Subject: One small CNC router for my workshop

Hello,

I mill circuit boards and engrave small panels in wood and plastic. I'd like a desktop three-axis CNC router for this. I need one machine, and it has to be cheap.

I already own the cutting drive: a mains rotary tool with a 1,067 mm flexible shaft and a handpiece for 3.175 mm bits. The handpiece has two plain bands to hold it by, 19 mm across at the nose and 17 mm at the tail, about 122 mm apart. The shaft's instructions ask for bends no tighter than 127 mm radius.

The cutter should cover at least 220 x 170 mm and move 40 mm up and down. Panels up to 300 x 300 mm and 12 mm thick must fit, lying on a sacrificial board. Allow for 10 N of cutting force, feeds of 8 mm/s across and 5 mm/s down, and steps of 0.01 mm or finer. For circuit boards the depth should stay even within 0.1 mm over the whole area.

The bench space is 700 mm wide and 850 mm deep, with a shelf 650 mm above it. The flexible shaft may swing out over the front. I lift the machine away alone, so please stay under 15 kg. The room is dusty and ranges from 20 to 40 °C.

The axes must run from my 12 V, 8 A supply and take step and direction signals from my computer's parallel port. I want a stop button at the front that halts the axes and the tool. Nothing may start again by itself after a stop or a power cut.

A small plastics workshop will make it. For a single machine there is no money for moulds or dies, and they don't weld.

Regards

The designer's answer:

## What the cutter asks of the slides

The rotary tool stays on the base, so of the cutting drive the slides carry only the handpiece and part of the shaft. The tool only lies there so far, and needs a strap against the shaft's pull. The load case is 10 N at the bit in any direction, plus the moving weight. A stalled motor adds its full thrust. The other hard demands are the 0.01 mm step, even depth, and a room that swings by 20 K, which matters for plastic parts.

## Choosing what moves and what drives it

| Choice | Taken | Rejected, and why |
|---|---|---|
| Front-to-back motion | Moving gantry | Moving table: a 300 mm panel with 170 mm of travel sweeps 470 mm of base, and only about 340 mm is free ahead of the driver board |
| Drive | 1/4-20 screws: 1.27 mm / 200 steps = 0.00635 mm | Toothed belt: a 12-tooth XL pulley gives 61 / 200 = 0.3 mm a step |
| Gantry screws | Two, 324 mm apart | One in the middle crosses the bit's path. One at the right is up to 290 mm from the bit, and play in guide rollers 90 mm apart grows 3.2 times there |
| Second screw | Belt from the first, 1:1 | A fourth motor needs another driver channel, and the gantry skews if either motor loses steps |
| Base | 12 mm plywood, about 2.9 kg | Aluminium of that size: 600 x 610 x 12 mm weighs 11.9 kg, out of 15 |

## A plastic gantry that may grow

The gantry rolls on two 12.7 mm bars, 456 mm apart. Its beam is polyethylene, 444 x 130 x 12.7 mm, lying 40.5 mm above the base. Two rollers run on top of each bar.

Polyethylene grows about 0.17 mm per metre and kelvin, so 0.44 m grows 1.5 mm over 20 K. Guided on both bars, the gantry would jam. Only the left bar therefore guides it sideways, between two rollers and an acetal shoe. At the right, two rollers underneath stop it lifting, and their block starts 2.65 mm clear of the bar.

The carriage runs on two 10 mm rods, 107 mm apart, in bronze bushes. The rods' end plates stand 37 and 60 mm inside the bars, so the carriage's weight reaches them over short levers.

## Up and down on a drawer slide

An aluminium channel, 70 x 20 x 3 mm, carries a ball-bearing drawer slide. This is one cheap bought unit, where a second pair of rods would need bushes and bored seats. A folded gusset ties the column to the deck and both sliders.

The lift screw stands behind the column, and a steel arm reaches round to its nut. Two nuts on a fixed M4 rod end the stroke beside the screw, so a stall there hardly loads the arm.

Two split holders, 123 mm apart, grip the handpiece's bands.

## Thrust on each axis

Thrust is 2π x torque x 20% efficiency / 1.27 mm.

| Axis | Needed | Motor gives | Rated |
|---|---|---|---|
| Gantry, carriage | 10 N and friction, 8 mm/s | 0.064 N m: 63 N | 55 N |
| Head | 10 N, about 8 N of weight, friction, 5 mm/s | 0.105 N m: 104 N | 90 N |

At a crawl the rating is 310 N, so the thrust bearings' seats are sized for that. The right gantry screw's bearing cap sees about 8 MPa of shear in its 1.6 mm lip; polyethylene yields in shear at about 14 MPa at 20 °C, but at less when warm, so a stall at 40 °C has to be tested. At 20% efficiency the screws hold themselves, so the motors need no brakes.

Six phases at 0.8 A draw 4.8 A. With logic, relay and some margin I allow 5.4 A, or 65 W.

## Made once, without moulds

| Pieces | Material | Process and what it asks |
|---|---|---|
| Base | Plywood | Routed; the stands' screws and bolts enter from below |
| Stands, caps, beam, end plates, sliders, deck, holders | HDPE | Routed from 12.7 and 25.4 mm board; edge holes drilled in a jig |
| Gantry motor plate | PP | Same; its motor's flange is estimated at 83 to 99 °C if its phases stay on for long, too hot for HDPE. It would burn a hand too, and that need is missed: all three motors need perforated guards. How open these must be has to be worked out by measuring the flange with them on, since they hold heat in and PP serves only to about 100 °C |
| Drive nuts, bar shoe | Acetal | Routed; nuts tapped |
| Bit shield | Polycarbonate | Routed from 2 mm sheet, bent along a heated line |
| Bars, rods | Hardened shaft steel | Bought ground; ends faced and chamfered |
| Column, mast | Aluminium 6063-T6 | Sawn from stock section, drilled |
| Motor bracket and shelf, gusset, nut angle, cover, stop bracket | Aluminium 5052-H32 | Laser-cut and folded |
| Head bracket | Mild steel S235 | Same; tapped for the slide's screws |
| Idler bracket | Steel S355 | Laser-cut and folded |
| Driver board | FR4 | Printed circuit, driver chips in sockets |

Bought parts include three NEMA 23 steppers, Oldham couplings, threaded rod, R4 and 624 bearings, bushes, belt, pulleys, drawer slide, switches and fasteners.

## Stopping, and leads that follow

A relay feeds the motors and holds itself through the stop button and a front limit switch. Any break drops it, and only the start button pulls it in again. The tool's outlet needs this relay too, through a second one in the supply box. That one, with a 12 V coil and contacts for 10 A at 250 V, comes with the machine as a kit, and an electrician wires it in before the first cut.

The limit switch matters because the lowered head would meet the left bearing block 195.6 mm forward of the reference position, which lies 12 mm ahead of the rear stop. The switch cuts power between 183 and 190 mm.

Gantry and carriage leads hang in two loops from a mast at the rear left, clear of bars and screws.

## Putting it together

1. Screw stands, motor plate and limit cam to the base from below, then fit the board and buttons.
2. Build the carriage, slide it onto the rods, and dowel the end plates to the beam.
3. Push both bars through the gantry and lower everything into the four stands together.
4. Run in the gantry screws from the front, square the gantry, lock the pulleys and tension the belt.
5. Clamp in the handpiece, screw on the bit's shield, fit the mast, have the outlet's relay wired in, test the stops and surface the sacrificial board.

In service, a set screw takes up the carriage nut's backlash.

## Check against the brief

| Target | Verdict |
|---|---|
| Cut 220 x 170 mm | Met: 260 x 195 mm |
| 40 mm vertical | Met: 50 mm |
| Panel 300 x 300 x 12 mm | Met: about 390 x 340 mm is free; on a 10 mm board the top is at 22 mm, the drive nuts at 25.5 mm |
| 10 N; 8 and 5 mm/s | Thrust met; the rods bend too far under 10 N (see depth), and the rest of the stiffness at the bit is to be tested |
| 0.01 mm step | Met: 0.00635 mm |
| Depth within 0.1 mm | Missed as built: rod sag is estimated to lower the bit 0.07 mm at the stroke's end and 0.32 mm in its middle. Surfacing the board should cancel this for panels held flat; to be tested. It can't cancel the cutting force: 10 N upward in mid-stroke puts 17 N on the front rod and 7 N on the rear one, and moves the bit by up to 0.3 mm. Rods of 16 mm, with bushes, sliders and end plates to suit, would bring that under 0.05 mm and must replace these |
| 700 x 850 x 650 mm | Met: about 617 x 742 x 550 mm, flexible shaft apart |
| Under 15 kg | Met by estimate: 9.75 kg, or about 11 kg with the rotary tool and flexible shaft |
| 12 V, 8 A; parallel port | Met: 5.4 A; DB25 connector on the board |
| 20 to 40 °C | Missed: the bars allow the growth, but the right nut moves about 1.3 mm sideways and bends its screw, and the rods, clamped in both end plates, make the beam bow as it grows. One end plate must let the rods slide, with both plates' joints rechecked for 310 N and the depth for the added sag of a beam that the rods brace less, and the right nut must float sideways |
| Dust | To be tested: bars and screws have no wipers |
| Stop, no restart | Provided by the circuit for the axes, and for the tool by the relay that comes for its outlet; until an electrician has wired that in, the tool doesn't stop. To be tested |
| Shaft bends of 127 mm | Missed: the guard at the handpiece bends to 80 mm, which will cost shaft life. A hanger must lead the shaft off at 127 mm or more; its place has to be worked out over the full travel |
| Handpiece bands | Met: 19 and 17 mm seats |
| No moulds, dies or welding | Met |
| Cheap | Not costed; bought parts and workshop hours must be priced before release |

Other trade-offs: the front limit leaves about 195 of the gantry's 290 mm stroke for work. The motors run open loop, so a stall loses position until the axes are homed. A hard crash of the bit at a crawl may bend the head's arm, which must therefore be stiffened, with its nut angle, to take 310 N. It may also snap the spinning carbide and throw pieces, so a clear polycarbonate shield stands round the bit's front and sides. At 40 mm wide it misses the gantry screws by 6 mm with the head down, and the front stands too. It ends 4 mm above the bit's tip, slides up 9 mm for deeper cuts, and comes off with two screws when the bit is changed. The gap below it and the rear stay open, so safety glasses are still needed.

The model below doesn't have the motor guards, the sliding rod ends, the floating right nut, the flexible shaft's hanger, the thicker rods, the stiffer arm, the rotary tool's strap, the driver board's own relay, fuses, regulator and supply terminal, or the relay kit for the tool's outlet. All of them must be in before it is released.

design.py (build123d, millimetres) builds the pieces and their assembly, and ends with product, the parts list, where each made piece names the folder of its shop programs. Its other words: bodies: what moves as one, the first standing still; joins: how the copies of a body hold; joints: a tree, each at 0 in the pose drawn; stops: copies that meet at the end of a range; couples: gears, screws, belts and cables; cables: drawn only; order: each copy with the way it comes from, and how far; show: about six seconds of the product at work; bends: pressed aside as the other moves; yearly: how many are made in a year; spec: the ratings, loads, sizes and flows of such a product; drives: what moves each axis; tools: tool points with their payload. Part 1 of 4:

FILE: design.py
"""Home-built three-axis CNC router: a polyethylene gantry on a plywood base, with a flexible-shaft spindle.

x runs to the right, y to the rear and z up. The gantry (axis X) travels along y, the carriage (axis Y) along x.
"""

import math

from build123d import *


LEFT, RIGHT, FRONT, REAR, UP, DOWN = (-1, 0, 0), (1, 0, 0), (0, -1, 0), (0, 1, 0), (0, 0, 1), (0, 0, -1)
ABOVE, BELOW = (Align.CENTER, Align.CENTER, Align.MIN), (Align.CENTER, Align.CENTER, Align.MAX)
STANDING, CORNER = (Align.CENTER, Align.MIN), (Align.MIN, Align.MIN)
SIDES = (-1, 1)

# Stock
PLATE, BLOCK = 12.7, 25.4  # polyethylene, polypropylene and acetal board
SHEET, THIN_SHEET = 3.04, 1.52  # each is bent to an inside radius of its thickness,
WIDE_BEND_R = 3.8  # but thick aluminium to this one
LEAD_IN = 0.5  # at the mouth of each seat
SPLIT = 0.5  # gap that a clamp's screws draw shut
INSIDE_R = 3.5  # routed inside corners
CORNER_R = 3.5  # rounded outside corners

# Fasteners. Plain nuts and screws in tapped metal get threadlocker; threads in plastic and wood hold by their own friction
M2, M3, M4, M6 = 2, 3, 4, 6
ST29, ST35, ST42, WOOD3, WOOD4 = 2.9, 3.5, 4.2, 3, 4  # thread-forming screws
CLEAR = {M2: 2.2, ST29: 3.2, M3: 3.4, ST35: 3.8, M4: 4.5, M6: 6.6}
PILOT = {ST29: 2.2, WOOD3: 2.1, ST35: 2.7, WOOD4: 2.8, ST42: 3.2}
PITCH = {M2: 0.4, M3: 0.5, M4: 0.7, M6: 1}
NUT_H = {M3: 2.4, M4: 3.2, M6: 5.2}
NYLOC_H = {M3: 4, M4: 5}
WASHER_H = {M4: 0.8, M6: 1.6}
SUNK_HEAD = {M3: 6.72, M6: 13.44}  # ISO 10642
TIP_ROOM = 1.5
PILOT_FLOOR = 2.3  # from the full diameter of a blind pilot to the far face, with room for the drill's point
CAP_SCREW_L, CLAMP_SCREW_L, JOINT_SCREW_L, SUNK_SCREW_L = 32, 25, 22, 25
BRACKET_SCREW_L, BOARD_SCREW_L, SHEET_SCREW_L, SET_SCREW_L, BUSH_SCREW_L = 13, 16, 9.5, 4, 6
ACCESS_D = 8  # lets a screw's head and its driver through
DOWEL_D, DOWEL_L = 5, 16
FIT, PRESS = 0.03, 0.08  # a slip fit's play, and a press fit's interference in polyethylene

# Lead screws: 1/4-20 UNC rod in R4 bearings
SCREW_D, SCREW_PITCH = 6.35, 1.27
LOCK_NUT_AF, LOCK_NUT_H = 11.1, 5.5
BEARING_D, BEARING_W = 15.875, 4.98
SEAT_D, KEEPER_R = BEARING_D - PRESS, 11.5  # a screw and washer this far from the axis keep a bearing in its seat
NUT_ROOM_D = 13.5  # clears a lock nut and leaves a shoulder for the outer ring

# Steppers: NEMA 23 face
MOTOR_W, MOTOR_FLANGE_T, MOTOR_D = 56.4, 4.5, 56
MOTOR_PILOT_D, MOTOR_PILOT_H, MOTOR_HOLES = 38.1, 1.6, 47.14
MOTOR_SEAT_D, MOTOR_SCREW_L = MOTOR_PILOT_D + 0.2, 13
FRONT_BELL_L, STATOR_L, MOTOR_L = 18, 22.5, 57
SHAFT_L, SHAFT_FLAT, ROTOR_D, MOTOR_BEARING_D, MOTOR_BEARING_W = 20.6, 0.5, 28, 16, 5
MOTOR_BEARINGS_Z = (-8, 2 - MOTOR_L)
LEAD_EXIT = MOTOR_L - 8
HUB_D, HUB_L, DISC_D, DISC_L, TONGUE = 15, 11, 12, 10, 3
COUPLING_L = 2 * HUB_L + DISC_L

# Base, bars and their stands
BASE_W, BASE_D, BASE_T = 600, 610, 12
AXIS_H = 32  # bars and gantry screws over the base
AXIS_Z = BASE_T + AXIS_H
STAND_H = AXIS_H - SPLIT / 2
BAR_D, BAR_L, BAR_SPAN, GANTRY_X = 12.7, 470, 456, -38
BAR_X = [GANTRY_X + side * BAR_SPAN / 2 for side in SIDES]
BAR_STUB = (3, 8)  # in front of the stands
SCREW_X = (-207, 117)
FRONT_Y, REAR_Y = -262, 183  # front faces of the stands
STAND_W, WIDE_STAND_W, BAR_CAP_H = 68, 80, 19
CAP_SCREWS = (-29, -16, 16, 29)
FOOT_D, FOOT_BOLT_X, FOOT_BOLT_Y, FOOT_SCREW_X = 28, 19, 13, 9
BEARING_STAND_W = 2 * (BAR_X[1] - WIDE_STAND_W / 2 - SCREW_X[1])
BEARING_CAP_W, BEARING_CAP_H, BEARING_CAP_SCREW, BEARING_LIP = 36, 16, 13.5, 1.6
SPLICE_X = (131, 174)
SPLICE_SCREWS = ((138, 26), (155, 28), (167.5, 38))  # x, z
LEFT_PLATE_END, LEFT_PLATE_H, LEFT_CAP_H = -176, 43, 21
LEFT_KEEPER_ANGLE = 20  # two keepers take the left screw's thrust, behind its pulley
LEFT_BLOCK_X, LEFT_BLOCK_H = (-240, -194), 56
LEFT_WING_X, LEFT_WING_H = -255, 22
LEFT_SCREWS = ((-248, 26), (-233, 26), (-200, 26))  # x, z
LEFT_PLATE_BASE_X, LEFT_BLOCK_BASE_X = (-274, -186), -217  # screws from below
REAR_STAND_W, REAR_STAND_H, STAND_SCREW_X = 44, 44, 12
MOTOR_PLATE_W, MOTOR_PLATE_H, MOTOR_PLATE_Y = 64, 67, 232
MOTOR_PLATE_SCREW_X = 17
GANTRY_SCREW_L, GANTRY_SCREW_Y = 505, -293

# Belt: 290XL031 on 12-tooth pulleys, tensioned to 15 N a strand; each pulley sits within 15 of its bearing
BELT_PITCH, BELT_W, BELT_BACK, BELT_TEETH, TOOTH_H = 5.08, 7.9, 1, 145, 1.27
PULLEY_TEETH, PULLEY_W, FLANGE_D, FLANGE_T = 12, 10, 22, 0.8
PITCH_R = PULLEY_TEETH * BELT_PITCH / (2 * math.pi)
PULLEY_R = PITCH_R - 0.25
IDLER_X, IDLER_Z, IDLER_SLEEVE_D = SCREW_X[0] + 11, AXIS_Z + 35, 8
PULLEY_SPACER = BEARING_LIP + WASHER_H[M6]  # behind the right pulley; the left one has a washer
PULLEY_Y = FRONT_Y + BEARING_LIP - LOCK_NUT_H - PULLEY_SPACER  # rear faces
EAR_W, EAR_TIP_W, IDLER_SLOTS_X, SLOT_TRAVEL = 28, 12, (-222, -184), 5
IDLER_TAB_X, IDLER_TAB_W, IDLER_TAB_SCREW_X, IDLER_SCREW_Y = -258, 7, -265, FRONT_Y + 8

# Gantry: the left bar alone guides it sideways, between two rollers and a shoe. The right bar runs between upper and lower rollers, so the beam is free to grow with heat
BEAM_L, BEAM_D, BEAM_Y, BEAM_Z = 444, 130, 106, 52.5
BEAM_TOP = BEAM_Z + PLATE
ROLLER_D, ROLLER_W = 13, 5  # 624
ROLLER_OFFSET = (BAR_D + ROLLER_D) / 2
TOP_ROLLER_Y, SIDE_ROLLER_Y = 57.5, 45
SIDE_ROLLER_X = BAR_SPAN / 2 - ROLLER_OFFSET
AXLE_L, ROLLER_BOLT_L, ROLLER_ROOM = 25, 35, 2
ROLLER_BLOCK_W, ROLLER_BLOCK_X, ROLLER_BLOCK_SCREW_Y = 25, 208, 22
ROLLER_BLOCK_FACE, ROLLER_BLOCK_Z = ROLLER_BLOCK_X + ROLLER_BLOCK_W / 2, BEAM_Z - PLATE
LOWER_ROLLER_Y, BELLY_W, BELLY_Z, HEEL_X = 27, 72, 25, 200  # right roller block
BAR_REBATE, BAR_REBATE_Z = 1.5, 36  # keeps that block off the bar when the beam grows with heat
SHOE_OUT, SHOE_LIP, SHOE_LOW, SHOE_HEEL, SHOE_RELIEF = 12, 1.5, 17, 6, 0.7  # the first three from the left bar's axis
SHOE_SCREW_X, SHOE_SCREW_Y = 12, 7
GANTRY_NUT_W, GANTRY_NUT_H, GANTRY_NUT_SCREW, GANTRY_NUT_SINK = 42, 15, 13, 3  # stock 25 thick passes under the nuts
END_PLATE_X, END_PLATE_H = (-222.3, 124), 66  # inner faces
END_PLATE_MID = [x + side * PLATE / 2 for x, side in zip(END_PLATE_X, SIDES)]
END_SCREWS_Y, END_DOWELS_Y, END_SCREW_L = (-52, -20, 20, 52), (-36, 36), 32
ROD_D, ROD_L, ROD_SPAN, ROD_Z, ROD_SCREW_L = 10, 371, 107, 117, 12
ROD_HOLE_D = ROD_D + FIT
ROD_END = END_PLATE_X[1] + PLATE
SHAFT_Y, CROSS_Z = 96, 102  # the cross screw; the lift screw stands over it
CROSS_SCREW_L, CROSS_SCREW_X = 435, -286
CROSS_BLOCK_W, CROSS_BLOCK_H, PINCH_SLIT, PINCH_Y = 52, 53, 3.2, 20
CROSS_BLOCK_SCREWS = ((-20, 36), (-20, 26), (20, 12))  # from the screw's axis, over the beam
BRACKET_X, BRACKET_W, BRACKET_FOOT, BRACKET_H, BRACKET_SCREW_X, BRACKET_SCREW_Y = 176, 58, 24, 66, 163, 20
KNOB_D, KNOB_T, KNOB_HUB_D, KNOB_L, KNOB_LOBES = 32, 9, 15, 17, 6

# Carriage
CARRIAGE_X, CARRIAGE_W = -180, 72
DECK_TOP = ROD_Z + PLATE
DECK_Y, FRONT_LEDGE_Y, REAR_LEDGE_Y, REAR_SLIDER_Y = (62, 144), 77, 116, 172
DECK_SCREW_X, DECK_SCREWS_Y, DECK_PLAY = 19, (69.5, 125), 0.5  # the sliders are pushed apart on the rods, to take up the bushes' play, before these screws are tightened
BUSH_D, BUSH_L, BUSH_FLANGE_D, BUSH_FLANGE_T, BUSH_PLAY = 13, 14.5, 16, 1.5, 0.04  # ISO 2795
NUT_BLOCK_W, LIFT_BLOCK_W, NUT_BLOCK_D, NUT_BLOCK_SCREW, NUT_BLOCK_SCREW_L = 38, 24, 36, 13, 35
NUT_SLIT_X, NUT_SLIT_W, NUT_HINGE_T, BACKLASH_SCREW_L = 9, 4.8, 4, 12
COLUMN_W, COLUMN_D, COLUMN_T, COLUMN_L, COLUMN_Y, COLUMN_Z = 70, 20, 3, 280, 23, 88
COLUMN_BACK = COLUMN_Y + COLUMN_T
FRONT_SLIDER_W = COLUMN_W - 2 * COLUMN_T - 0.4
COLUMN_SCREWS = [(side * 23, ROD_Z + up * 7) for side in SIDES for up in SIDES]
GUSSET_Y, GUSSET_TOP, GUSSET_TAIL_H, GUSSET_FOOT_Y, GUSSET_FOOT_W = (24, 168), 215, 14, 47, 22.5
GUSSET_BOLT_Y, GUSSET_BOLTS_Z, GUSSET_BOLT_L, GUSSET_TAIL_SCREW_Y, GUSSET_SCREW_L = 34.5, (150, 205), 12, 149, 25
SHELF_Z, SHELF_W, SHELF_END, SHELF_LEG, SHELF_SCREW_X, SHELF_SCREW_Z = 339, 58, 126, 28, 7, 359
SHELF_TAB_W, SHELF_TAB_END = 14, 146  # for the loom's clip
LIFT_SCREW_L, LIFT_COUPLING_Z, STOP_ROD_L = 191, 304, 205
SLIDE_W, SLIDE_T, SLIDE_WALL, SLIDE_L, SLIDE_Z = 27, 9.5, 1.2, 305, 90
RUNNER_W, RUNNER_L, RUNNER_TOP = 17, 175, 264
BALL_D, BALL_PITCH, CAGE_BALLS, CAGES_Z = 3.6, 13, 5, (122, 187, 323)
SLIDE_PITCH, RAIL_SCREW_L, RUNNER_SCREW_L = 32, 10, 6  # the slide's plain holes lie on the cabinet makers' 32 mm grid
SLIDE_SCREWS_Z = [SLIDE_Z + 47 + k * SLIDE_PITCH for k in (0, 2, 6)]
RUNNER_SCREWS_Z = [RUNNER_TOP - 19 - k * SLIDE_PITCH for k in (3, 2, 0)]
RAIL_ACCESS_Z = SLIDE_SCREWS_Z[:2]  # the rail's screws that lie behind the runner
SLIDE_FRONT = COLUMN_Y - SLIDE_T

# Head
HEAD_X, HEAD_W, HEAD_Z, HEAD_H = -168, 82, 70, 187
HEAD_BACK = SLIDE_FRONT - SHEET
HEAD_FRONT = HEAD_BACK - PLATE
HEAD_SCREWS = ((-29, 243), (29, 243), (21, 156), (-29, 127))  # from the plate's middle, z
LEAF_Z, ARM_Z, ARM_END = 118, (217, 253), 82
LEAF_WINDOW_X, LEAF_WINDOW_W, LEAF_WINDOWS = 15, 26, ((135, 22), (187, 46))  # z and height
ARM_X = HEAD_X + HEAD_W / 2
ANGLE_Y, ANGLE_Z, ANGLE_LEG = (46, 96), (225, 260), 33
ANGLE_SCREWS = ((73, 247), (58, 233))  # y, z
LIFT_NUT_X, LIFT_NUT_Y, LIFT_NUT_SCREW_X, LIFT_NUT_SCREWS_Y = (-195, -141), (54, 104), -151, (69, 86)
NUT_TONGUE_W, NUT_TONGUE_Y = 30, 29
SPINDLE_Y, UPPER_HOLDER_Z, HOLDER_CAP_D, LOWER_CAP_W = -24, 193, 17, 54
HOLDER_SCREW_X, HOLDER_CAP_SCREW_X = 31, 18
SHIELD_T, SHIELD_W, SHIELD_Z, SHIELD_H, SHIELD_BACK = 2, 40, 44, 16, 16  # ends 4 above the bit's tip, and passes between the gantry screws
SHIELD_NECK_W, SHIELD_TOP, SHIELD_SCREW_X, SHIELD_LIFT = 26, 38, 9, 9  # the neck lies between the heads of the cap's clamp screws
NOSE_D, GRIP_D, NECK_D = 19, 28, 17  # handpiece
NOSE_Z, COLLET_NUT_Z, COLLET_NUT_L, COLLET_D, COLLET_L, BIT_Z, BIT_D, BIT_L = 68, 54, 12, 4.4, 20, 40, 3.175, 38
SPINDLE_D, SPINDLE_PITCH, SPINDLE_BEARING_D, SPINDLE_BEARING_W, SPINDLE_BEARINGS_Z = 7.1, 0.635, 12, 4, (80, 146)  # 9/32-40 nose
HANDPIECE_TOP = UPPER_HOLDER_Z + PLATE
GUARD_D, GUARD_R, GUARD_ANGLE, GUARD_HEADING, SHEATH_D, CORE_D = 11.5, 80, 40, 20, 10, 3

# Rotary tool, from its nose shoulder
TOOL_AT, TOOL_YAW, TOOL_R = (249, -58), -2, 25
TOOL_Z = BASE_T + TOOL_R - 0.5
TOOL_OUTLINE = ((13.5, 0), (14.5, -25), (17.5, -42), (23, -64), (TOOL_R, -100), (24.5, -140), (23, -172), (20, -195), (13, -208), (6, -212))
GRIP_GROOVES = ((20.1, -55), (21.3, -60), (24.2, -124), (24, -132), (23.8, -140), (23.5, -148), (23.2, -156))  # radius of the floor, z
SEAM_ANGLE, SEAM_DEPTH = 62, 0.5  # the two shells part through the lock button
TOOL_THREAD_D, TOOL_THREAD_END = 19.05, 13  # 3/4-12
COLLAR_D, COLLAR_Z, COLLAR_END, FERRULE_L, SPRING_L = 30, 5, 28, 31, 60
CORD_AT, CORD_BOSS_L, CORD_GUARD_L, CORD_SWEEP = -195, 35, 7, 5
ARMATURE_END, DRIVER_CAP_L = 19, 11

X_TRAVEL = (FRONT_Y + 2 * PLATE - (BEAM_Y - BEAM_D / 2), REAR_Y - (BEAM_Y + BEAM_D / 2))
Y_TRAVEL = (END_PLATE_X[0] - (CARRIAGE_X - CARRIAGE_W / 2 - BUSH_FLANGE_T), END_PLATE_X[1] - PLATE - (CARRIAGE_X + CARRIAGE_W / 2))
Z_TRAVEL = (-20, 30)  # between two nuts on a rod that doesn't turn, close by the lift screw, so a stall jams nothing and loads no bracket
X_LIMIT = -190  # by here the front limit switch has cut the power; the lowered head would meet the left bearing block at -195.6

# Electrics
SWITCH_L, SWITCH_H, SWITCH_T, SWITCH_HOLES, SWITCH_HOLE_DEPTH, SWITCH_SCREW_L = 12.8, 6.5, 5.8, 6.5, 5, 12
LEVER_RISE, LEVER_PRESS = 2.5, 1
STRIKER_H, STRIKER_OFFSET, Z_SWITCH_SPACER = 3.5, 5.5, 4  # a screw strikes each lever near its tip, and is turned in or out to set the trip point
SWITCH_BACK = STRIKER_H + LEVER_RISE - LEVER_PRESS  # from the striker's piece at the end of travel to the case
X_SWITCH_X, Y_SWITCH_Y, Y_SWITCH_Z, SWITCH_NOTCH_W = 12.5, 131, 120, 24
LIMIT_Z, CAM_T, CAM_RAMP_L, CAM_RAMP_H, CAM_SCREW_INSET = 29.5, 6.35, 10, 3, 20  # the front limit switch rides on the bar shoe, over a cam on the base
CAM_X, CAM_H = BAR_X[0] - SHOE_OUT - 4, LIMIT_Z - LEVER_RISE + LEVER_PRESS - BASE_T
CAM_Y = (BEAM_Y + X_TRAVEL[0] - SWITCH_L / 2, BEAM_Y + X_LIMIT + SWITCH_L / 2)  # its flat keeps the lever pressed right up to the front stop
BOARD_W, BOARD_D, BOARD_T, BOARD_X, BOARD_Y, SPACER_H = 220, 75, 1.6, -55, 148, 5
BOARD_HOLES = [(x, y) for x in (-105, -33, 105) for y in (-32, 17)]
BOARD_TOP = BASE_T + SPACER_H + BOARD_T
MOTOR_SOCKETS_X, SWITCH_SOCKETS_X, STOP_SOCKET_X = (92, 68, 44), (-65, -55, -45, -35), -100  # X, Y, Z, and the front limit
XH_PITCH, XH_ENDS, XH_H, SOCKET_D = 2.5, 4.9, 6.1, 11.5  # JST XH: pitch, width beyond the end pins, height, depth
PORT_HOLES, PORT_Y, REGULATOR_AT, FUSE_AT = 47.1, 28.4, (-50, -2), (-85, 12)  # fixing holes of the DB25 port, the regulator's tab and the fuse holder
PORT_PITCH, PORT_H = 2.77, 12.5
CHIPS_X, CHIP_Y, DIP_PITCH, DIP_ROWS, DIP_SOCKET_H, CHIP_L, CHIP_W, CHIP_H = (90, 58, 26), -8, 2.54, 7.62, 4.2, 19.2, 6.4, 3.4
COVER_W, COVER_Y, COVER_H, COVER_FLANGE = 228, (104, 170), 32, 14
COVER_SCREWS = [(side * (COVER_W / 2 + 8), y) for side in SIDES for y in (118, 158)]
STOP_X, STOP_Y, START_Y, STOP_HOLE_D, STOP_TRAVEL = 268, -93, -60, 16.2, 3  # the buttons stand ahead of the base; y from its front edge
STOP_BRACKET_W, STOP_BRACKET_H, STOP_BRACKET_Y = 32, 40, (-115, -40)
STOP_LIP_W, STOP_LIP_D, STOP_SCREW_X, STOP_SCREW_Z = 60, 20, 24, 6.5
MAST_W, MAST_T, MAST_L, MAST_X, MAST_SCREWS_H, MAST_CLIPS_H, MAST_BOLT_L = 15, 1, 468, -243.5, (8, 25), (458, 68), 25
MAST_Y = REAR_Y + PLATE + MAST_W / 2
MOTOR_LEAD_D, SWITCH_LEAD_D, CLIP_W, CLIP_T, CLIP_NECK = 4.8, 3.2, 9.5, 1, 4.5
LOOM_D = MOTOR_LEAD_D + SWITCH_LEAD_D  # a motor's lead with one or two switch leads
BASE_CLIP, PLATE_CLIP, STOP_CLIP = (-208, 292), (147, 126), (6, 22)  # their screws: x, y; y, z; x, z on the stop bracket
SHELF_CLIP = ((SHELF_TAB_W - SHELF_W) / 2, 131)  # x from the shelf's middle, y
BEAM_TOP_CLIPS, BEAM_REAR_CLIPS_X = ((-246, 116), (162, 159)), (55, -145)

# Screw axes: local z along the screw, set screws toward local x
LEFT_LINE, RIGHT_LINE = (Plane((x, 0, AXIS_Z), x_dir=UP, z_dir=REAR).location for x in SCREW_X)
CROSS_LINE = Plane((0, SHAFT_Y, CROSS_Z), x_dir=UP, z_dir=RIGHT).location
LIFT_LINE = Plane((CARRIAGE_X, SHAFT_Y, 0), x_dir=REAR, z_dir=UP).location


def facing(out, point):
    """The place on a face at point, with z along the face's outward normal."""
    return Plane(point, z_dir=out).location


def holes(out, points, d, depth, lead_in=0):
    """Holes into the face that looks along out, with a 90 degree chamfer or countersink of lead_in a side."""
    with Locations(*[facing(out, point) for point in points]):
        Cylinder(d / 2, depth, align=BELOW, mode=Mode.SUBTRACT)
        if lead_in:
            Cone(d / 2, d / 2 + lead_in, lead_in, align=BELOW, mode=Mode.SUBTRACT)


def sunk_holes(out, points, d, head, depth):
    """Clearance holes for countersunk screws."""
    holes(out, points, CLEAR[d], depth, (head - CLEAR[d]) / 2)


def pilot_holes(out, points, d, reach):
    """Holes for thread-forming screws that enter by reach."""
    holes(out, points, PILOT[d], reach + TIP_ROOM)


def tapped_holes(out, points, d, reach):
    """Blind metric threads for screws that enter by reach, drilled on past the tap."""
    holes(out, points, d - PITCH[d], reach + 5 * PITCH[d])
    holes(out, points, d, reach + 2 * PITCH[d])


def dowel_holes(out, points, d, depth):
    """Reamed blind holes, drilled a little deeper than the reamer goes."""
    holes(out, points, DOWEL_D - 0.2, depth + 0.5)
    holes(out, points, d, depth, LEAD_IN)


def bearing_seat(out, point):
    """A seat for an R4 bearing in one face of a plate, and the way through for its lock nut."""
    holes(out, [point], NUT_ROOM_D, PLATE)
    holes(out, [point], SEAT_D, BEARING_W, LEAD_IN)


def motor_holes(centre, plane):
    """The four screws of a NEMA 23 face whose middle is centre."""
    return [Vector(centre) + (plane.x_dir * u + plane.y_dir * v) * MOTOR_HOLES / 2 for u in SIDES for v in SIDES]


def nearest(shapes, point):
    return shapes.sort_by_distance(point)[0]


def folded(plane, path, t, radius=None):
    """The section of a sheet whose middle runs along path, with square bends whose inside radius is t unless one is given."""
    points = [Vector(point) for point in path]
    ways = [(b - a).normalized() for a, b in zip(points, points[1:])]
    normals = [Vector(-way.Y, way.X) * t / 2 for way in ways]
    shifts = [normals[0], *(a + b for a, b in zip(normals, normals[1:])), normals[-1]]
    with BuildSketch(plane) as section:
        Polygon(*[p - s for p, s in zip(points, shifts)], *[p + s for p, s in zip(points, shifts)][::-1], align=None)
        for k in range(1, len(points) - 1):
            inward = shifts[k] * ways[k - 1].cross(ways[k]).Z
            fillet(nearest(section.vertices(), points[k] + inward), radius or t)
            fillet(nearest(section.vertices(), points[k] - inward), (radius or t) + t)
    return section.sketch


def turned(*outline):
    """A body of revolution about z, from (radius, z) corners."""
    with BuildPart() as body:
        with BuildSketch(Plane.XZ):
            Polygon(*outline, align=None)
        revolve(axis=Axis.Z)
    return body.part


# ---------------------------------------------------------------- frame

FEET = [(BAR_X[1], FRONT_Y), (BAR_X[0], REAR_Y), (BAR_X[1], REAR_Y)]
FOOT_BOLTS = [(x + side * FOOT_BOLT_X, y - FOOT_BOLT_Y) for x, y in FEET for side in SIDES]
BASE_SCREWS = [
    *[(x + side * STAND_SCREW_X, REAR_Y + PLATE / 2) for x in SCREW_X for side in SIDES],
    *[(SCREW_X[1] + side * MOTOR_PLATE_SCREW_X, MOTOR_PLATE_Y + PLATE / 2) for side in SIDES],
    (LEFT_BLOCK_BASE_X, FRONT_Y + 1.5 * PLATE),
    *[(x, FRONT_Y + PLATE / 2) for x in LEFT_PLATE_BASE_X],
    *[(SCREW_X[1] + side * STAND_SCREW_X, FRONT_Y + PLATE / 2) for side in SIDES],
]
BOARD_SCREWS = [(BOARD_X + x, BOARD_Y + y) for x, y in BOARD_HOLES]
SHEET_SCREWS = [(BOARD_X + x, y) for x, y in COVER_SCREWS]
STOP_SCREWS = [(STOP_X + side * STOP_SCREW_X, -BASE_D / 2, STOP_SCREW_Z) for side in SIDES]
CAM_SCREWS = [(CAM_X, CAM_Y[0] + CAM_SCREW_INSET), (CAM_X, CAM_Y[1] - CAM_SCREW_INSET)]
LEFT_KEEPERS = [Vector(SCREW_X[0], FRONT_Y, AXIS_Z) + Vector(side * KEEPER_R, 0, 0).rotate(Axis.Y, -LEFT_KEEPER_ANGLE) for side in SIDES]


def make_base():
    with BuildPart() as base:
        with BuildSketch():
            Rectangle(BASE_W, BASE_D)
        extrude(amount=BASE_T)
        sunk_holes(DOWN, FOOT_BOLTS, M6, SUNK_HEAD[M6], BASE_T)
        sunk_holes(DOWN, BASE_SCREWS, WOOD4, 2 * WOOD4, BASE_T)
        sunk_holes(DOWN, CAM_SCREWS, WOOD3, 2 * WOOD3, BASE_T)
        holes(DOWN, [*BOARD_SCREWS, *SHEET_SCREWS, BASE_CLIP], PILOT[ST29], BASE_T)
        pilot_holes(FRONT, STOP_SCREWS, ST29, BOARD_SCREW_L - THIN_SHEET)
    return base.part


def shaft(d, length):
    with BuildPart() as rod:
        Cylinder(d / 2, length, align=ABOVE)
        chamfer(rod.edges().filter_by(GeomType.CIRCLE), LEAD_IN)
    return rod.part


def make_guide_bar():
    return shaft(BAR_D, BAR_L)


def bar_stand(width, splice_screws=()):
    """Lower half of a bar clamp; origin under the bar, on the front face."""
    with BuildPart() as stand:
        with BuildSketch(Plane.XZ):
            Rectangle(width, STAND_H, align=STANDING)
            with Locations((0, AXIS_H)):
                Circle(BAR_D / 2, mode=Mode.SUBTRACT)
        extrude(amount=-PLATE)
        pilot_holes(UP, [(x, PLATE / 2, STAND_H) for x in CAP_SCREWS], ST29, CAP_SCREW_L - BAR_CAP_H)
        holes(FRONT, [(side * FOOT_SCREW_X, 0, PLATE / 2) for side in SIDES], CLEAR[ST35], PLATE)
        if splice_screws:
            holes(FRONT, [(x - BAR_X[1], 0, z - BASE_T) for x, z in splice_screws], CLEAR[ST29], PLATE)
    return stand.part


def make_front_bar_stand():
    return bar_stand(WIDE_STAND_W, SPLICE_SCREWS[1:])


def make_rear_bar_stand():
    """The left one carries the mast"""
    with BuildPart() as stand:
        add(bar_stand(STAND_W))
        holes(FRONT, [(MAST_X - BAR_X[0], 0, z) for z in MAST_SCREWS_H], PILOT[ST35], PLATE)
    return stand.part


def bar_cap(width, height=BAR_CAP_H):
    """Upper half of a bar clamp; origin on the bar's axis, on the front face."""
    with BuildPart() as cap:
        with BuildSketch(Plane.XZ):
            with Locations((0, SPLIT / 2)):
                Rectangle(width, height - SPLIT / 2, align=STANDING)
            Circle(BAR_D / 2, mode=Mode.SUBTRACT)
        extrude(amount=-PLATE)
        holes(UP, [(x, PLATE / 2, height) for x in CAP_SCREWS], CLEAR[ST29], height)
    return cap.part


def make_wide_bar_cap():
    return bar_cap(WIDE_STAND_W)


def make_bar_cap():
    return bar_cap(STAND_W)


def make_left_bar_cap():
    """Also holds the idler bracket's tab."""
    with BuildPart() as cap:
        add(bar_cap(STAND_W, LEFT_CAP_H))
        pilot_holes(UP, [(IDLER_TAB_SCREW_X - BAR_X[0], IDLER_SCREW_Y - FRONT_Y, LEFT_CAP_H)], ST29, SHEET_SCREW_L - THIN_SHEET)
    return cap.part


def foot(width):
    """Lies in front of a bar stand and bolts it to the base."""
    with BuildPart() as plate:
        with BuildSketch() as outline:
            Rectangle(width, FOOT_D, align=(Align.CENTER, Align.MAX))
            fillet(outline.vertices().group_by(Axis.Y)[0], CORNER_R)
        extrude(amount=PLATE)
        holes(UP, [(side * FOOT_BOLT_X, -FOOT_BOLT_Y, PLATE) for side in SIDES], CLEAR[M6], PLATE)
        pilot_holes(REAR, [(side * FOOT_SCREW_X, 0, PLATE / 2) for side in SIDES], ST35, JOINT_SCREW_L - PLATE)
    return plate.part


def make_front_foot():
    return foot(WIDE_STAND_W)


def make_rear_foot():
    return foot(STAND_W)


def make_bearing_stand():
    """Lower half of the right screw's thrust housing: the bearing slides in from the front, and the cap's two lips shut it in."""
    with BuildPart() as stand:
        with BuildSketch(Plane.XZ):
            Rectangle(BEARING_STAND_W, STAND_H, align=STANDING)
            with Locations((0, AXIS_H)):
                Circle(NUT_ROOM_D / 2, mode=Mode.SUBTRACT)
        extrude(amount=-PLATE)
        holes(FRONT, [(0, 0, AXIS_H)], BEARING_D, BEARING_LIP + BEARING_W)
        pilot_holes(UP, [(side * BEARING_CAP_SCREW, PLATE / 2, STAND_H) for side in SIDES], ST29, CLAMP_SCREW_L - BEARING_CAP_H)
        pilot_holes(DOWN, [(side * STAND_SCREW_X, PLATE / 2, 0) for side in SIDES], WOOD4, SUNK_SCREW_L - BASE_T)
        holes(FRONT, [(x - SCREW_X[1], 0, z - BASE_T) for x, z in SPLICE_SCREWS[:1]], CLEAR[ST29], PLATE)
    return stand.part


def make_bearing_cap():
    with BuildPart() as cap:
        with BuildSketch(Plane.XZ):
            with Locations((0, SPLIT / 2)):
                Rectangle(BEARING_CAP_W, BEARING_CAP_H - SPLIT / 2, align=STANDING)
            Circle(NUT_ROOM_D / 2, mode=Mode.SUBTRACT)
        extrude(amount=-PLATE)
        holes(FRONT, [(0, BEARING_LIP, 0)], BEARING_D, BEARING_W)
        holes(UP, [(side * BEARING_CAP_SCREW, PLATE / 2, BEARING_CAP_H) for side in SIDES], CLEAR[ST29], BEARING_CAP_H)
    return cap.part


def make_splice_plate():
    """Ties the bearing stand to the right bar stand from behind."""
    with BuildPart() as plate:
        with BuildSketch(Plane.XZ):
            Rectangle(SPLICE_X[1] - SPLICE_X[0], STAND_H, align=CORNER)
        extrude(amount=-PLATE)
        holes(FRONT, [(x - SPLICE_X[0], 0, z - BASE_T) for x, z in SPLICE_SCREWS], PILOT[ST29], PLATE)
    return plate.part


def make_left_front_plate():
    """Carries the left bar, the idler bracket and the left screw's thrust bearing; origin under the bar."""
    step, end = STAND_W / 2 + SPLIT + INSIDE_R, LEFT_PLATE_END - BAR_X[0]
    with BuildPart() as plate:
        with BuildSketch(Plane.XZ) as outline:
            Polygon((-STAND_W / 2, 0), (end, 0), (end, LEFT_PLATE_H), (step, LEFT_PLATE_H), (step, STAND_H), (-STAND_W / 2, STAND_H), align=None)
            fillet(nearest(outline.vertices(), (step, STAND_H)), INSIDE_R)
            with Locations((0, AXIS_H)):
                Circle(BAR_D / 2, mode=Mode.SUBTRACT)
        extrude(amount=-PLATE)
        bearing_seat(FRONT, (SCREW_X[0] - BAR_X[0], 0, AXIS_H))
        holes(FRONT, [point - (BAR_X[0], FRONT_Y, BASE_T) for point in LEFT_KEEPERS], PILOT[ST35], PLATE)
        holes(FRONT, [(x - BAR_X[0], 0, z - BASE_T) for x, z in LEFT_SCREWS], CLEAR[ST29], PLATE)
        pilot_holes(UP, [(x, PLATE / 2, STAND_H) for x in CAP_SCREWS], ST29, CAP_SCREW_L - LEFT_CAP_H)
        pilot_holes(UP, [(x - BAR_X[0], IDLER_SCREW_Y - FRONT_Y, LEFT_PLATE_H) for x in IDLER_SLOTS_X], ST29, SHEET_SCREW_L - THIN_SHEET)
        pilot_holes(DOWN, [(x - BAR_X[0], PLATE / 2, 0) for x in LEFT_PLATE_BASE_X], WOOD4, SUNK_SCREW_L - BASE_T)
    return plate.part


def make_left_bearing_block():
    """Backs the left front plate behind its bearing, and is the gantry's front stop; origin under the left screw."""
    wing, left, right = (x - SCREW_X[0] for x in (LEFT_WING_X, *LEFT_BLOCK_X))
    with BuildPart() as block:
        with BuildSketch(Plane.XZ) as outline:
            Polygon((wing, 0), (right, 0), (right, LEFT_BLOCK_H), (left, LEFT_BLOCK_H), (left, LEFT_WING_H), (wing, LEFT_WING_H), align=None)
            fillet(nearest(outline.vertices(), (left, LEFT_WING_H)), INSIDE_R)
        extrude(amount=-PLATE)
        holes(FRONT, [(0, 0, AXIS_H)], NUT_ROOM_D, PLATE)
        holes(FRONT, [(x - SCREW_X[0], 0, z - BASE_T) for x, z in LEFT_SCREWS], PILOT[ST29], PLATE)
        pilot_holes(DOWN, [(LEFT_BLOCK_BASE_X - SCREW_X[0], PLATE / 2, 0)], WOOD4, SUNK_SCREW_L - BASE_T)
    return block.part


def make_rear_screw_stand():
    """The floating bearing of a gantry screw, and the gantry's rear stop"""
    with BuildPart() as stand:
        with BuildSketch(Plane.XZ):
            Rectangle(REAR_STAND_W, REAR_STAND_H, align=STANDING)
        extrude(amount=-PLATE)
        bearing_seat(FRONT, (0, 0, AXIS_H))
        holes(FRONT, [(0, 0, AXIS_H - KEEPER_R)], PILOT[ST35], PLATE)
        pilot_holes(DOWN, [(side * STAND_SCREW_X, PLATE / 2, 0) for side in SIDES], WOOD4, SUNK_SCREW_L - BASE_T)
        switch = [(X_SWITCH_X + side * SWITCH_HOLES / 2, SWITCH_BACK + SWITCH_HOLE_DEPTH, REAR_STAND_H) for side in SIDES]
        tapped_holes(UP, switch, M2, SWITCH_SCREW_L - SWITCH_T)
    return stand.part


def make_motor_plate():
    with BuildPart() as plate:
        with BuildSketch(Plane.XZ):
            Rectangle(MOTOR_PLATE_W, MOTOR_PLATE_H, align=STANDING)
        extrude(amount=-PLATE)
        holes(REAR, [(0, PLATE, AXIS_H)], HUB_D + 3, PLATE)
        holes(REAR, [(0, PLATE, AXIS_H)], MOTOR_SEAT_D, MOTOR_PILOT_H + 1, LEAD_IN)  # NEMA 23 pilot
        pilot_holes(REAR, motor_holes((0, PLATE, AXIS_H), Plane.XZ), ST42, MOTOR_SCREW_L - MOTOR_FLANGE_T)
        pilot_holes(DOWN, [(side * MOTOR_PLATE_SCREW_X, PLATE / 2, 0) for side in SIDES], WOOD4, SUNK_SCREW_L - BASE_T)
    return plate.part


def make_idler_bracket():
    """Slides on top of the left front plate to tension the belt; origin on that plate's front top edge, under the idler."""
    t = THIN_SHEET
    ear_h, tab_z = IDLER_Z - BASE_T - LEFT_PLATE_H, AXIS_H + LEFT_CAP_H - LEFT_PLATE_H
    tab_x, screw_y, tail_y = IDLER_TAB_X - IDLER_X, IDLER_SCREW_Y - FRONT_Y, -3 * t
    start, end = BAR_X[0] + STAND_W / 2 + SLOT_TRAVEL / 2 + SPLIT - IDLER_X, LEFT_PLATE_END - IDLER_X
    tail_w, tail_end, lug_x = 6, tab_x - IDLER_TAB_W / 2, IDLER_TAB_SCREW_X - IDLER_X
    with BuildPart() as bracket:
        with BuildSketch():
            Polygon((start, PLATE), (start, tail_y), (tail_end, tail_y), (tail_end, tail_y - tail_w), (start, tail_y - tail_w),
                    (start + 14, 2 * t), (end, 2 * t), (end, PLATE), align=None)
            with Locations(*[(x - IDLER_X, screw_y) for x in IDLER_SLOTS_X]):
                SlotCenterToCenter(SLOT_TRAVEL, CLEAR[ST29], mode=Mode.SUBTRACT)
        extrude(amount=t)
        extrude(folded(Plane.YZ, [(2 * t + 1, t / 2), (t / 2, t / 2), (t / 2, 3 * t)], t), EAR_W / 2, both=True)
        with BuildSketch(Plane.XZ) as ear:
            with Locations((0, 3 * t)):
                Trapezoid(EAR_W, ear_h + EAR_TIP_W / 2 - 3 * t, 72, align=STANDING)
            fillet(ear.vertices().group_by(Axis.Y)[-1], EAR_TIP_W / 3)
        extrude(amount=-t)
        tab = [(tail_y - 1, t / 2), (-1.5 * t, t / 2), (-1.5 * t, tab_z + t / 2), (PLATE, tab_z + t / 2)]
        extrude(folded(Plane.YZ.offset(tab_x), tab, t), IDLER_TAB_W / 2, both=True)
        holes(FRONT, [(0, 0, ear_h)], CLEAR[M4], t)
        with BuildSketch(Plane.XY.offset(tab_z)):
            with Locations((lug_x, PLATE)):
                Rectangle(2 * (tab_x - lug_x), 2 * (PLATE - screw_y), align=(Align.CENTER, Align.MAX))
        extrude(amount=t)
        with BuildSketch(Plane.XY.offset(tab_z)):
            with Locations((lug_x, screw_y)):
                SlotCenterToCenter(SLOT_TRAVEL, CLEAR[ST29])
        extrude(amount=t, mode=Mode.SUBTRACT)
    return bracket.part


# ---------------------------------------------------------------- gantry

END_SCREWS = [(x, BEAM_Y + y) for x in END_PLATE_MID for y in END_SCREWS_Y]
END_DOWELS = [(x, BEAM_Y + y) for x in END_PLATE_MID for y in END_DOWELS_Y]
HEEL_SCREWS = [(GANTRY_X + HEEL_X, BEAM_Y + side * SIDE_ROLLER_Y) for side in SIDES]
ROLLER_BLOCK_SCREWS = [(GANTRY_X - ROLLER_BLOCK_X, BEAM_Y + side * ROLLER_BLOCK_SCREW_Y) for side in SIDES] + HEEL_SCREWS
SHOE_SCREWS = [(BAR_X[0] + SHOE_SCREW_X, BEAM_Y + side * SHOE_SCREW_Y) for side in SIDES]
GANTRY_NUT_SCREWS = [(x + side * GANTRY_NUT_SCREW, BEAM_Y) for x in SCREW_X for side in SIDES]
BRACKET_SCREWS = [(BRACKET_SCREW_X, SHAFT_Y + side * BRACKET_SCREW_Y) for side in SIDES]
ROLLER_BOLTS = [(GANTRY_X + u * SIDE_ROLLER_X, BEAM_Y + v * SIDE_ROLLER_Y) for u in SIDES for v in SIDES]
SIDE_ROLLERS, DRAW_BOLTS = ROLLER_BOLTS[:2], ROLLER_BOLTS[2:]
LOWER_ROLLERS = [(GANTRY_X + ROLLER_BLOCK_FACE, BEAM_Y + side * LOWER_ROLLER_Y, AXIS_Z - ROLLER_OFFSET) for side in SIDES]
TOP_ROLLERS = [((u, 0, 0), (GANTRY_X + u * BEAM_L / 2, BEAM_Y + v * TOP_ROLLER_Y, AXIS_Z + ROLLER_OFFSET)) for u in SIDES for v in SIDES]
RODS_Y = [BEAM_Y + side * ROD_SPAN / 2 for side in SIDES]
BUSHES_Y = [y + side * BUSH_PLAY / 2 for y, side in zip(RODS_Y, SIDES)]
X_STRIKER = (SCREW_X[0] + X_SWITCH_X - STRIKER_OFFSET, BEAM_Y + BEAM_D / 2, BEAM_Z + 7)
Y_STRIKER = (CARRIAGE_X - CARRIAGE_W / 2, Y_SWITCH_Y - STRIKER_OFFSET, ROD_Z + PLATE / 2)
Z_STRIKER = (CARRIAGE_X + STRIKER_OFFSET, COLUMN_BACK + Z_SWITCH_SPACER + SWITCH_T / 2)


def make_beam():
    """Origin in the middle of the underside."""
    def local(points, z):
        return [(x - GANTRY_X, y - BEAM_Y, z) for x, y in points]

    with BuildPart() as beam:
        with BuildSketch():
            Rectangle(BEAM_L, BEAM_D)
        extrude(amount=PLATE)
        holes(UP, local(ROLLER_BOLTS, PLATE), CLEAR[M4], PLATE)
        holes(UP, local(END_SCREWS, PLATE), CLEAR[ST35], PLATE)
        dowel_holes(UP, local(END_DOWELS, PLATE), DOWEL_D - PRESS, DOWEL_L / 2)
        pilot_holes(REAR, [Vector(X_STRIKER) - (GANTRY_X, BEAM_Y, BEAM_Z)], ST29, SHEET_SCREW_L)
        holes(UP, local(BRACKET_SCREWS, PLATE), PILOT[ST35], PLATE)
        holes(DOWN, local(ROLLER_BLOCK_SCREWS + GANTRY_NUT_SCREWS, 0), PILOT[ST35], PLATE - PILOT_FLOOR)
        pilot_holes(UP, local(BEAM_TOP_CLIPS, PLATE), ST29, SHEET_SCREW_L - 2 * CLIP_T)
        pilot_holes(REAR, [(x - GANTRY_X, BEAM_D / 2, PLATE / 2) for x in BEAM_REAR_CLIPS_X], ST29, SHEET_SCREW_L - 2 * CLIP_T)
        for out, point in TOP_ROLLERS:
            tapped_holes(out, [Vector(point) - (GANTRY_X, BEAM_Y, BEAM_Z)], M4, AXLE_L - ROLLER_W - NUT_H[M4])
    return beam.part


def make_roller_block():
    """Hangs under the beam's left end with the two side rollers in its notches; origin in the middle of its top, x toward the bar."""
    x, notch_r = SIDE_ROLLER_X - ROLLER_BLOCK_X, ROLLER_D / 2 + ROLLER_ROOM
    with BuildPart() as block:
        with BuildSketch():
            Rectangle(ROLLER_BLOCK_W, BEAM_D)
        extrude(amount=-PLATE)
        with BuildSketch(Plane.XY.offset(AXIS_Z + ROLLER_W / 2 + WASHER_H[M4] - BEAM_Z)):
            with Locations(*[(x + notch_r, side * SIDE_ROLLER_Y) for side in SIDES]):
                SlotCenterToCenter(2 * notch_r, 2 * notch_r)
        extrude(amount=-PLATE, mode=Mode.SUBTRACT)
        holes(UP, [(x, side * SIDE_ROLLER_Y) for side in SIDES], CLEAR[M4], PLATE)
        holes(UP, [(0, side * ROLLER_BLOCK_SCREW_Y) for side in SIDES], CLEAR[ST35], PLATE)
        holes(UP, [(BAR_SPAN / 2 - SHOE_SCREW_X - ROLLER_BLOCK_X, side * SHOE_SCREW_Y) for side in SIDES], PILOT[ST35], PLATE)
    return block.part


def make_bar_shoe():
    """Hooks under the left bar from outside, opposite both the top and the side rollers. Its screws rock it on its heel until it just slides.

    Origin on the bar's axis
    """
    top, heel = ROLLER_BLOCK_Z - AXIS_Z, BAR_SPAN / 2 - ROLLER_BLOCK_X + ROLLER_BLOCK_W / 2
    face = (BAR_D / 2 + FIT) * math.sqrt(2)  # where the 45 degree face that bears on the bar crosses the axes
    root, relief = (SHOE_RELIEF, -face - SHOE_RELIEF), top - SHOE_RELIEF
    with BuildPart() as shoe:
        with BuildSketch(Plane.XZ) as outline:
            Polygon((-SHOE_OUT, -SHOE_LOW), (heel, -SHOE_LOW), (heel, top), (heel - SHOE_HEEL, top), (root[0] + relief - root[1], relief), root,
                    (SHOE_LIP - face, -SHOE_LIP), (-SHOE_OUT, -SHOE_LIP), align=None)
            fillet(nearest(outline.vertices(), root), INSIDE_R)
        extrude(amount=BLOCK / 2, both=True)
        holes(DOWN, [(SHOE_SCREW_X, side * SHOE_SCREW_Y, -SHOE_LOW) for side in SIDES], CLEAR[ST35], SHOE_LOW)
        switch = [(-SHOE_OUT, side * SWITCH_HOLES / 2, LIMIT_Z + SWITCH_HOLE_DEPTH - AXIS_Z) for side in SIDES]
        tapped_holes(LEFT, switch, M2, SWITCH_SCREW_L - SWITCH_T)
    return shoe.part


def make_right_roller_block():
    """Carries two rollers under the right bar. It rocks on two washers, and the upright bolts draw it up until the rollers touch.

    Origin on the beam's underside, over the middle of its outer face.
    """
    ear = ROLLER_BLOCK_Z - BEAM_Z
    half = [(BEAM_D / 2, -WASHER_H[M4]), (BEAM_D / 2, ear), (BELLY_W / 2, ear), (BELLY_W / 2, BELLY_Z - BEAM_Z)]
    with BuildPart() as block:
        with BuildSketch(Plane.YZ) as outline:
            Polygon(*half[::-1], *[(-y, z) for y, z in half], align=None)
            fillet([nearest(outline.vertices(), (side * BELLY_W / 2, ear)) for side in SIDES], INSIDE_R)
        extrude(amount=-BLOCK)
        with BuildSketch(Plane.YZ):
            with Locations((0, BAR_REBATE_Z - BEAM_Z)):
                Rectangle(BEAM_D, BEAM_Z - BAR_REBATE_Z, align=STANDING)
        extrude(amount=-BAR_REBATE, mode=Mode.SUBTRACT)
        for x, d in ((SIDE_ROLLER_X, M4), (HEEL_X, ST35)):
            holes(DOWN, [(x - ROLLER_BLOCK_FACE, side * SIDE_ROLLER_Y, ear) for side in SIDES], CLEAR[d], PLATE)
        tapped_holes(RIGHT, [(0, y - BEAM_Y, z - BEAM_Z) for _, y, z in LOWER_ROLLERS], M4, AXLE_L - ROLLER_W - NYLOC_H[M4])
    return block.part


def make_gantry_nut():
    """Tapped 1/4-20, under the beam; origin in the middle of its top"""
    screws = [(side * GANTRY_NUT_SCREW, 0, -GANTRY_NUT_H) for side in SIDES]
    with BuildPart() as nut:
        with BuildSketch(Plane.XZ):
            Rectangle(GANTRY_NUT_W, GANTRY_NUT_H, align=(Align.CENTER, Align.MAX))
        extrude(amount=BLOCK / 2, both=True)
        holes(FRONT, [(0, -BLOCK / 2, AXIS_Z - BEAM_Z)], SCREW_D, BLOCK, LEAD_IN)
        holes(DOWN, screws, CLEAR[ST35], GANTRY_NUT_H)
        holes(DOWN, screws, ACCESS_D, GANTRY_NUT_SINK)
    return nut.part


def end_plate(notched):
    """Stands on the beam, on two dowels, and holds the cross rods; origin in the middle of its bottom edge."""
    with BuildPart() as plate:
        with BuildSketch(Plane.YZ) as outline:
            Rectangle(BEAM_D, END_PLATE_H, align=STANDING)
            if notched:  # for the home switch
                with Locations((Y_SWITCH_Y - BEAM_Y, Y_SWITCH_Z - BEAM_TOP)):
                    RectangleRounded(SWITCH_NOTCH_W, END_PLATE_H, INSIDE_R, align=STANDING, mode=Mode.SUBTRACT)
        extrude(amount=PLATE / 2, both=True)
        pilot_holes(DOWN, [(0, y) for y in END_SCREWS_Y], ST35, END_SCREW_L - PLATE)
        dowel_holes(DOWN, [(0, y) for y in END_DOWELS_Y], DOWEL_D + FIT, DOWEL_L / 2 + TIP_ROOM)
        holes(UP, [(0, y - BEAM_Y, END_PLATE_H) for y in RODS_Y], M3, BEAM_TOP + END_PLATE_H - ROD_Z)
    return plate.part


def make_left_end_plate():
    switch_x = PLATE / 2 + BUSH_FLANGE_T - SWITCH_BACK - SWITCH_HOLE_DEPTH
    with BuildPart() as plate:
        add(end_plate(notched=True))
        holes(RIGHT, [(PLATE / 2, y - BEAM_Y, ROD_Z - BEAM_TOP) for y in RODS_Y], ROD_HOLE_D, PLATE, LEAD_IN)
        bearing_seat(RIGHT, (PLATE / 2, SHAFT_Y - BEAM_Y, CROSS_Z - BEAM_TOP))
        holes(RIGHT, [(PLATE / 2, SHAFT_Y - BEAM_Y, CROSS_Z - KEEPER_R - BEAM_TOP)], PILOT[ST35], PLATE)
        holes(RIGHT, [(PLATE / 2, PLATE_CLIP[0] - BEAM_Y, PLATE_CLIP[1] - BEAM_TOP)], PILOT[ST29], PLATE)
        switch = [(switch_x, Y_SWITCH_Y - BEAM_Y + side * SWITCH_HOLES / 2, Y_SWITCH_Z - BEAM_TOP) for side in SIDES]
        tapped_holes(UP, switch, M2, SWITCH_SCREW_L - SWITCH_T)
    return plate.part

def make_right_end_plate():
    with BuildPart() as plate:
        add(end_plate(notched=False))
        holes(LEFT, [(-PLATE / 2, y - BEAM_Y, ROD_Z - BEAM_TOP) for y in RODS_Y], ROD_HOLE_D, PLATE, LEAD_IN)
        holes(LEFT, [(-PLATE / 2, SHAFT_Y - BEAM_Y, CROSS_Z - BEAM_TOP)], NUT_ROOM_D, PLATE)
        holes(LEFT, [(-PLATE / 2, SHAFT_Y - BEAM_Y + y, z) for y, z in CROSS_BLOCK_SCREWS], CLEAR[ST29], PLATE)
    return plate.part


def make_cross_bearing_block():
    """Pinches the cross screw's thrust bearing; origin on the beam under the screw, on the face toward the end plate."""
    axis_h = CROSS_Z - BEAM_TOP
    jaw = CROSS_BLOCK_H - axis_h - PINCH_SLIT / 2
    with BuildPart() as block:
        with BuildSketch(Plane.YZ):
            Rectangle(CROSS_BLOCK_W, CROSS_BLOCK_H, align=STANDING)
            with Locations((0, axis_h)):
                Rectangle(CROSS_BLOCK_W, PINCH_SLIT, align=(Align.MIN, Align.CENTER), mode=Mode.SUBTRACT)
        extrude(amount=-PLATE)
        holes(RIGHT, [(0, 0, axis_h)], NUT_ROOM_D, PLATE)
        holes(RIGHT, [(0, 0, axis_h)], BEARING_D, BEARING_W, LEAD_IN)
        holes(RIGHT, [(0, y, z) for y, z in CROSS_BLOCK_SCREWS], PILOT[ST29], PLATE)
        holes(UP, [(-PLATE / 2, PINCH_Y, CROSS_BLOCK_H)], PILOT[ST29], CLAMP_SCREW_L + 1)
        holes(UP, [(-PLATE / 2, PINCH_Y, CROSS_BLOCK_H)], CLEAR[ST29], jaw)
    return block.part


def make_cross_rod():
    return shaft(ROD_D, ROD_L)


def make_motor_bracket():
    """Carries the Y motor; origin on the beam, under the middle of the motor's face."""
    with BuildPart() as bracket:
        section = folded(Plane.XZ, [(-BRACKET_FOOT, SHEET / 2), (-SHEET / 2, SHEET / 2), (-SHEET / 2, BRACKET_H)], SHEET, WIDE_BEND_R)
        extrude(section, BRACKET_W / 2, both=True)
        holes(RIGHT, [(0, 0, CROSS_Z - BEAM_TOP)], MOTOR_SEAT_D, SHEET)  # NEMA 23 pilot
        holes(RIGHT, motor_holes((0, 0, CROSS_Z - BEAM_TOP), Plane.YZ), CLEAR[M4], SHEET)
        holes(UP, [(x - BRACKET_X, y - SHAFT_Y, SHEET) for x, y in BRACKET_SCREWS], CLEAR[ST35], SHEET)
    return bracket.part


# ---------------------------------------------------------------- carriage

GUSSET_X = CARRIAGE_X - COLUMN_W / 2
GUSSET_BOLTS = [(GUSSET_X, GUSSET_BOLT_Y, z) for z in GUSSET_BOLTS_Z]
GUSSET_SCREWS = [(CARRIAGE_X - DECK_SCREW_X, y) for y in (*DECK_SCREWS_Y, GUSSET_TAIL_SCREW_Y)]
STOP_ROD_AT = (CARRIAGE_X, SHAFT_Y - NUT_BLOCK_SCREW)


def slider(width, rod_y, y_range, ledge, screw_y):
    """A bushed block on one cross rod, rebated for the deck; origin on the rod's axis."""
    with BuildPart() as block:
        with BuildSketch():
            with Locations((0, y_range[0] - rod_y)):
                Rectangle(width, y_range[1] - y_range[0], align=STANDING)
        extrude(amount=BLOCK / 2, both=True)
        with BuildSketch():
            with Locations((0, ledge[0] - rod_y)):
                Rectangle(width, ledge[1] - ledge[0], align=STANDING)
        extrude(amount=PLATE, mode=Mode.SUBTRACT)
        for side in SIDES:
            holes((side, 0, 0), [(side * width / 2, 0, 0)], BUSH_D - PRESS, width, LEAD_IN)
            holes(DOWN, [(side * (width - BUSH_L) / 2, 0, -BLOCK / 2)], M3, BLOCK / 2)  # a set screw keeps the bush in
        holes(UP, [(side * DECK_SCREW_X, screw_y - rod_y) for side in SIDES], PILOT[ST35], PLATE)
    return block.part


def make_front_slider():
    """Fills the foot of the column"""
    with BuildPart() as block:
        add(slider(FRONT_SLIDER_W, BUSHES_Y[0], (COLUMN_BACK, FRONT_LEDGE_Y), (DECK_Y[0] - DECK_PLAY, FRONT_LEDGE_Y), DECK_SCREWS_Y[0]))
        pilot_holes(FRONT, [(x, COLUMN_BACK - BUSHES_Y[0], z - ROD_Z) for x, z in COLUMN_SCREWS], ST35, BRACKET_SCREW_L - COLUMN_T)
    return block.part


def make_rear_slider():
    with BuildPart() as block:
        add(slider(CARRIAGE_W, BUSHES_Y[1], (REAR_LEDGE_Y, REAR_SLIDER_Y), (REAR_LEDGE_Y, DECK_Y[1] + DECK_PLAY), DECK_SCREWS_Y[1]))
        pilot_holes(UP, [(-DECK_SCREW_X, GUSSET_TAIL_SCREW_Y - BUSHES_Y[1], BLOCK / 2)], ST35, BRACKET_SCREW_L - SHEET)
    return block.part


def make_deck():
    """Joins the sliders; origin on its underside, on the lift screw's axis."""
    with BuildPart() as deck:
        with BuildSketch():
            with Locations((0, DECK_Y[0] - SHAFT_Y)):
                Rectangle(CARRIAGE_W, DECK_Y[1] - DECK_Y[0], align=STANDING)
        extrude(amount=PLATE)
        holes(UP, [(side * DECK_SCREW_X, y - SHAFT_Y, PLATE) for y in DECK_SCREWS_Y for side in SIDES], CLEAR[ST35], PLATE)
        holes(UP, [(0, 0, PLATE)], NUT_ROOM_D, PLATE)
        holes(UP, [(0, side * NUT_BLOCK_SCREW, PLATE) for side in SIDES], CLEAR[M4], PLATE)
        pilot_holes(LEFT, [Vector(Y_STRIKER) - (CARRIAGE_X, SHAFT_Y, ROD_Z)], ST29, SHEET_SCREW_L)
    return deck.part


def make_cross_nut():
    """Tapped 1/4-20, under the deck; a set screw spreads its slit end to take up the backlash. Origin in the middle of its top"""
    with BuildPart() as nut:
        with BuildSketch():
            Rectangle(NUT_BLOCK_W, NUT_BLOCK_D)
            with Locations((NUT_SLIT_X, NUT_HINGE_T + NUT_BLOCK_D / 2)):
                SlotOverall(2 * NUT_BLOCK_D, NUT_SLIT_W, rotation=90, mode=Mode.SUBTRACT)
        extrude(amount=-BLOCK)
        holes(RIGHT, [(NUT_BLOCK_W / 2, 0, CROSS_Z - ROD_Z)], SCREW_D, NUT_BLOCK_W, LEAD_IN)
        holes(RIGHT, [(NUT_BLOCK_W / 2, NUT_BLOCK_SCREW, CROSS_Z - ROD_Z)], M3, NUT_BLOCK_W / 2 - NUT_SLIT_X)
        tapped_holes(UP, [(0, side * NUT_BLOCK_SCREW) for side in SIDES], M4, NUT_BLOCK_SCREW_L - 2 * PLATE)
    return nut.part


def make_lift_bearing_block():
    """Holds the lift screw's thrust bearing down on the deck"""
    with BuildPart() as block:
        with BuildSketch():
            Rectangle(LIFT_BLOCK_W, NUT_BLOCK_D)
        extrude(amount=PLATE)
        bearing_seat(DOWN, (0, 0, 0))
        holes(DOWN, [(0, side * NUT_BLOCK_SCREW) for side in SIDES], CLEAR[M4], PLATE)
    return block.part


Z_SWITCH_Z = ANGLE_Z[1] + PLATE + Z_TRAVEL[1] + SWITCH_BACK


def make_column():
    """Aluminium channel, open to the rear; origin in the middle of the front bottom edge."""
    def local(points):
        return [(x, 0, z - COLUMN_Z) for x, z in points]

    with BuildPart() as column:
        with BuildSketch():
            Rectangle(COLUMN_W, COLUMN_D, align=STANDING)
            with Locations((0, COLUMN_T)):
                Rectangle(COLUMN_W - 2 * COLUMN_T, COLUMN_D, align=STANDING, mode=Mode.SUBTRACT)
        extrude(amount=COLUMN_L)
        holes(FRONT, local(COLUMN_SCREWS), CLEAR[ST35], COLUMN_T)
        holes(FRONT, local((0, z) for z in SLIDE_SCREWS_Z), CLEAR[M4], COLUMN_T)
        holes(LEFT, [Vector(point) - (CARRIAGE_X, COLUMN_Y, COLUMN_Z) for point in GUSSET_BOLTS], CLEAR[M4], COLUMN_T)
        sunk_holes(FRONT, local((side * SHELF_SCREW_X, SHELF_SCREW_Z) for side in SIDES), M3, SUNK_HEAD[M3], COLUMN_T)
        holes(FRONT, local((side * SWITCH_HOLES / 2, Z_SWITCH_Z + SWITCH_HOLE_DEPTH) for side in SIDES), M2, COLUMN_T)
    return column.part
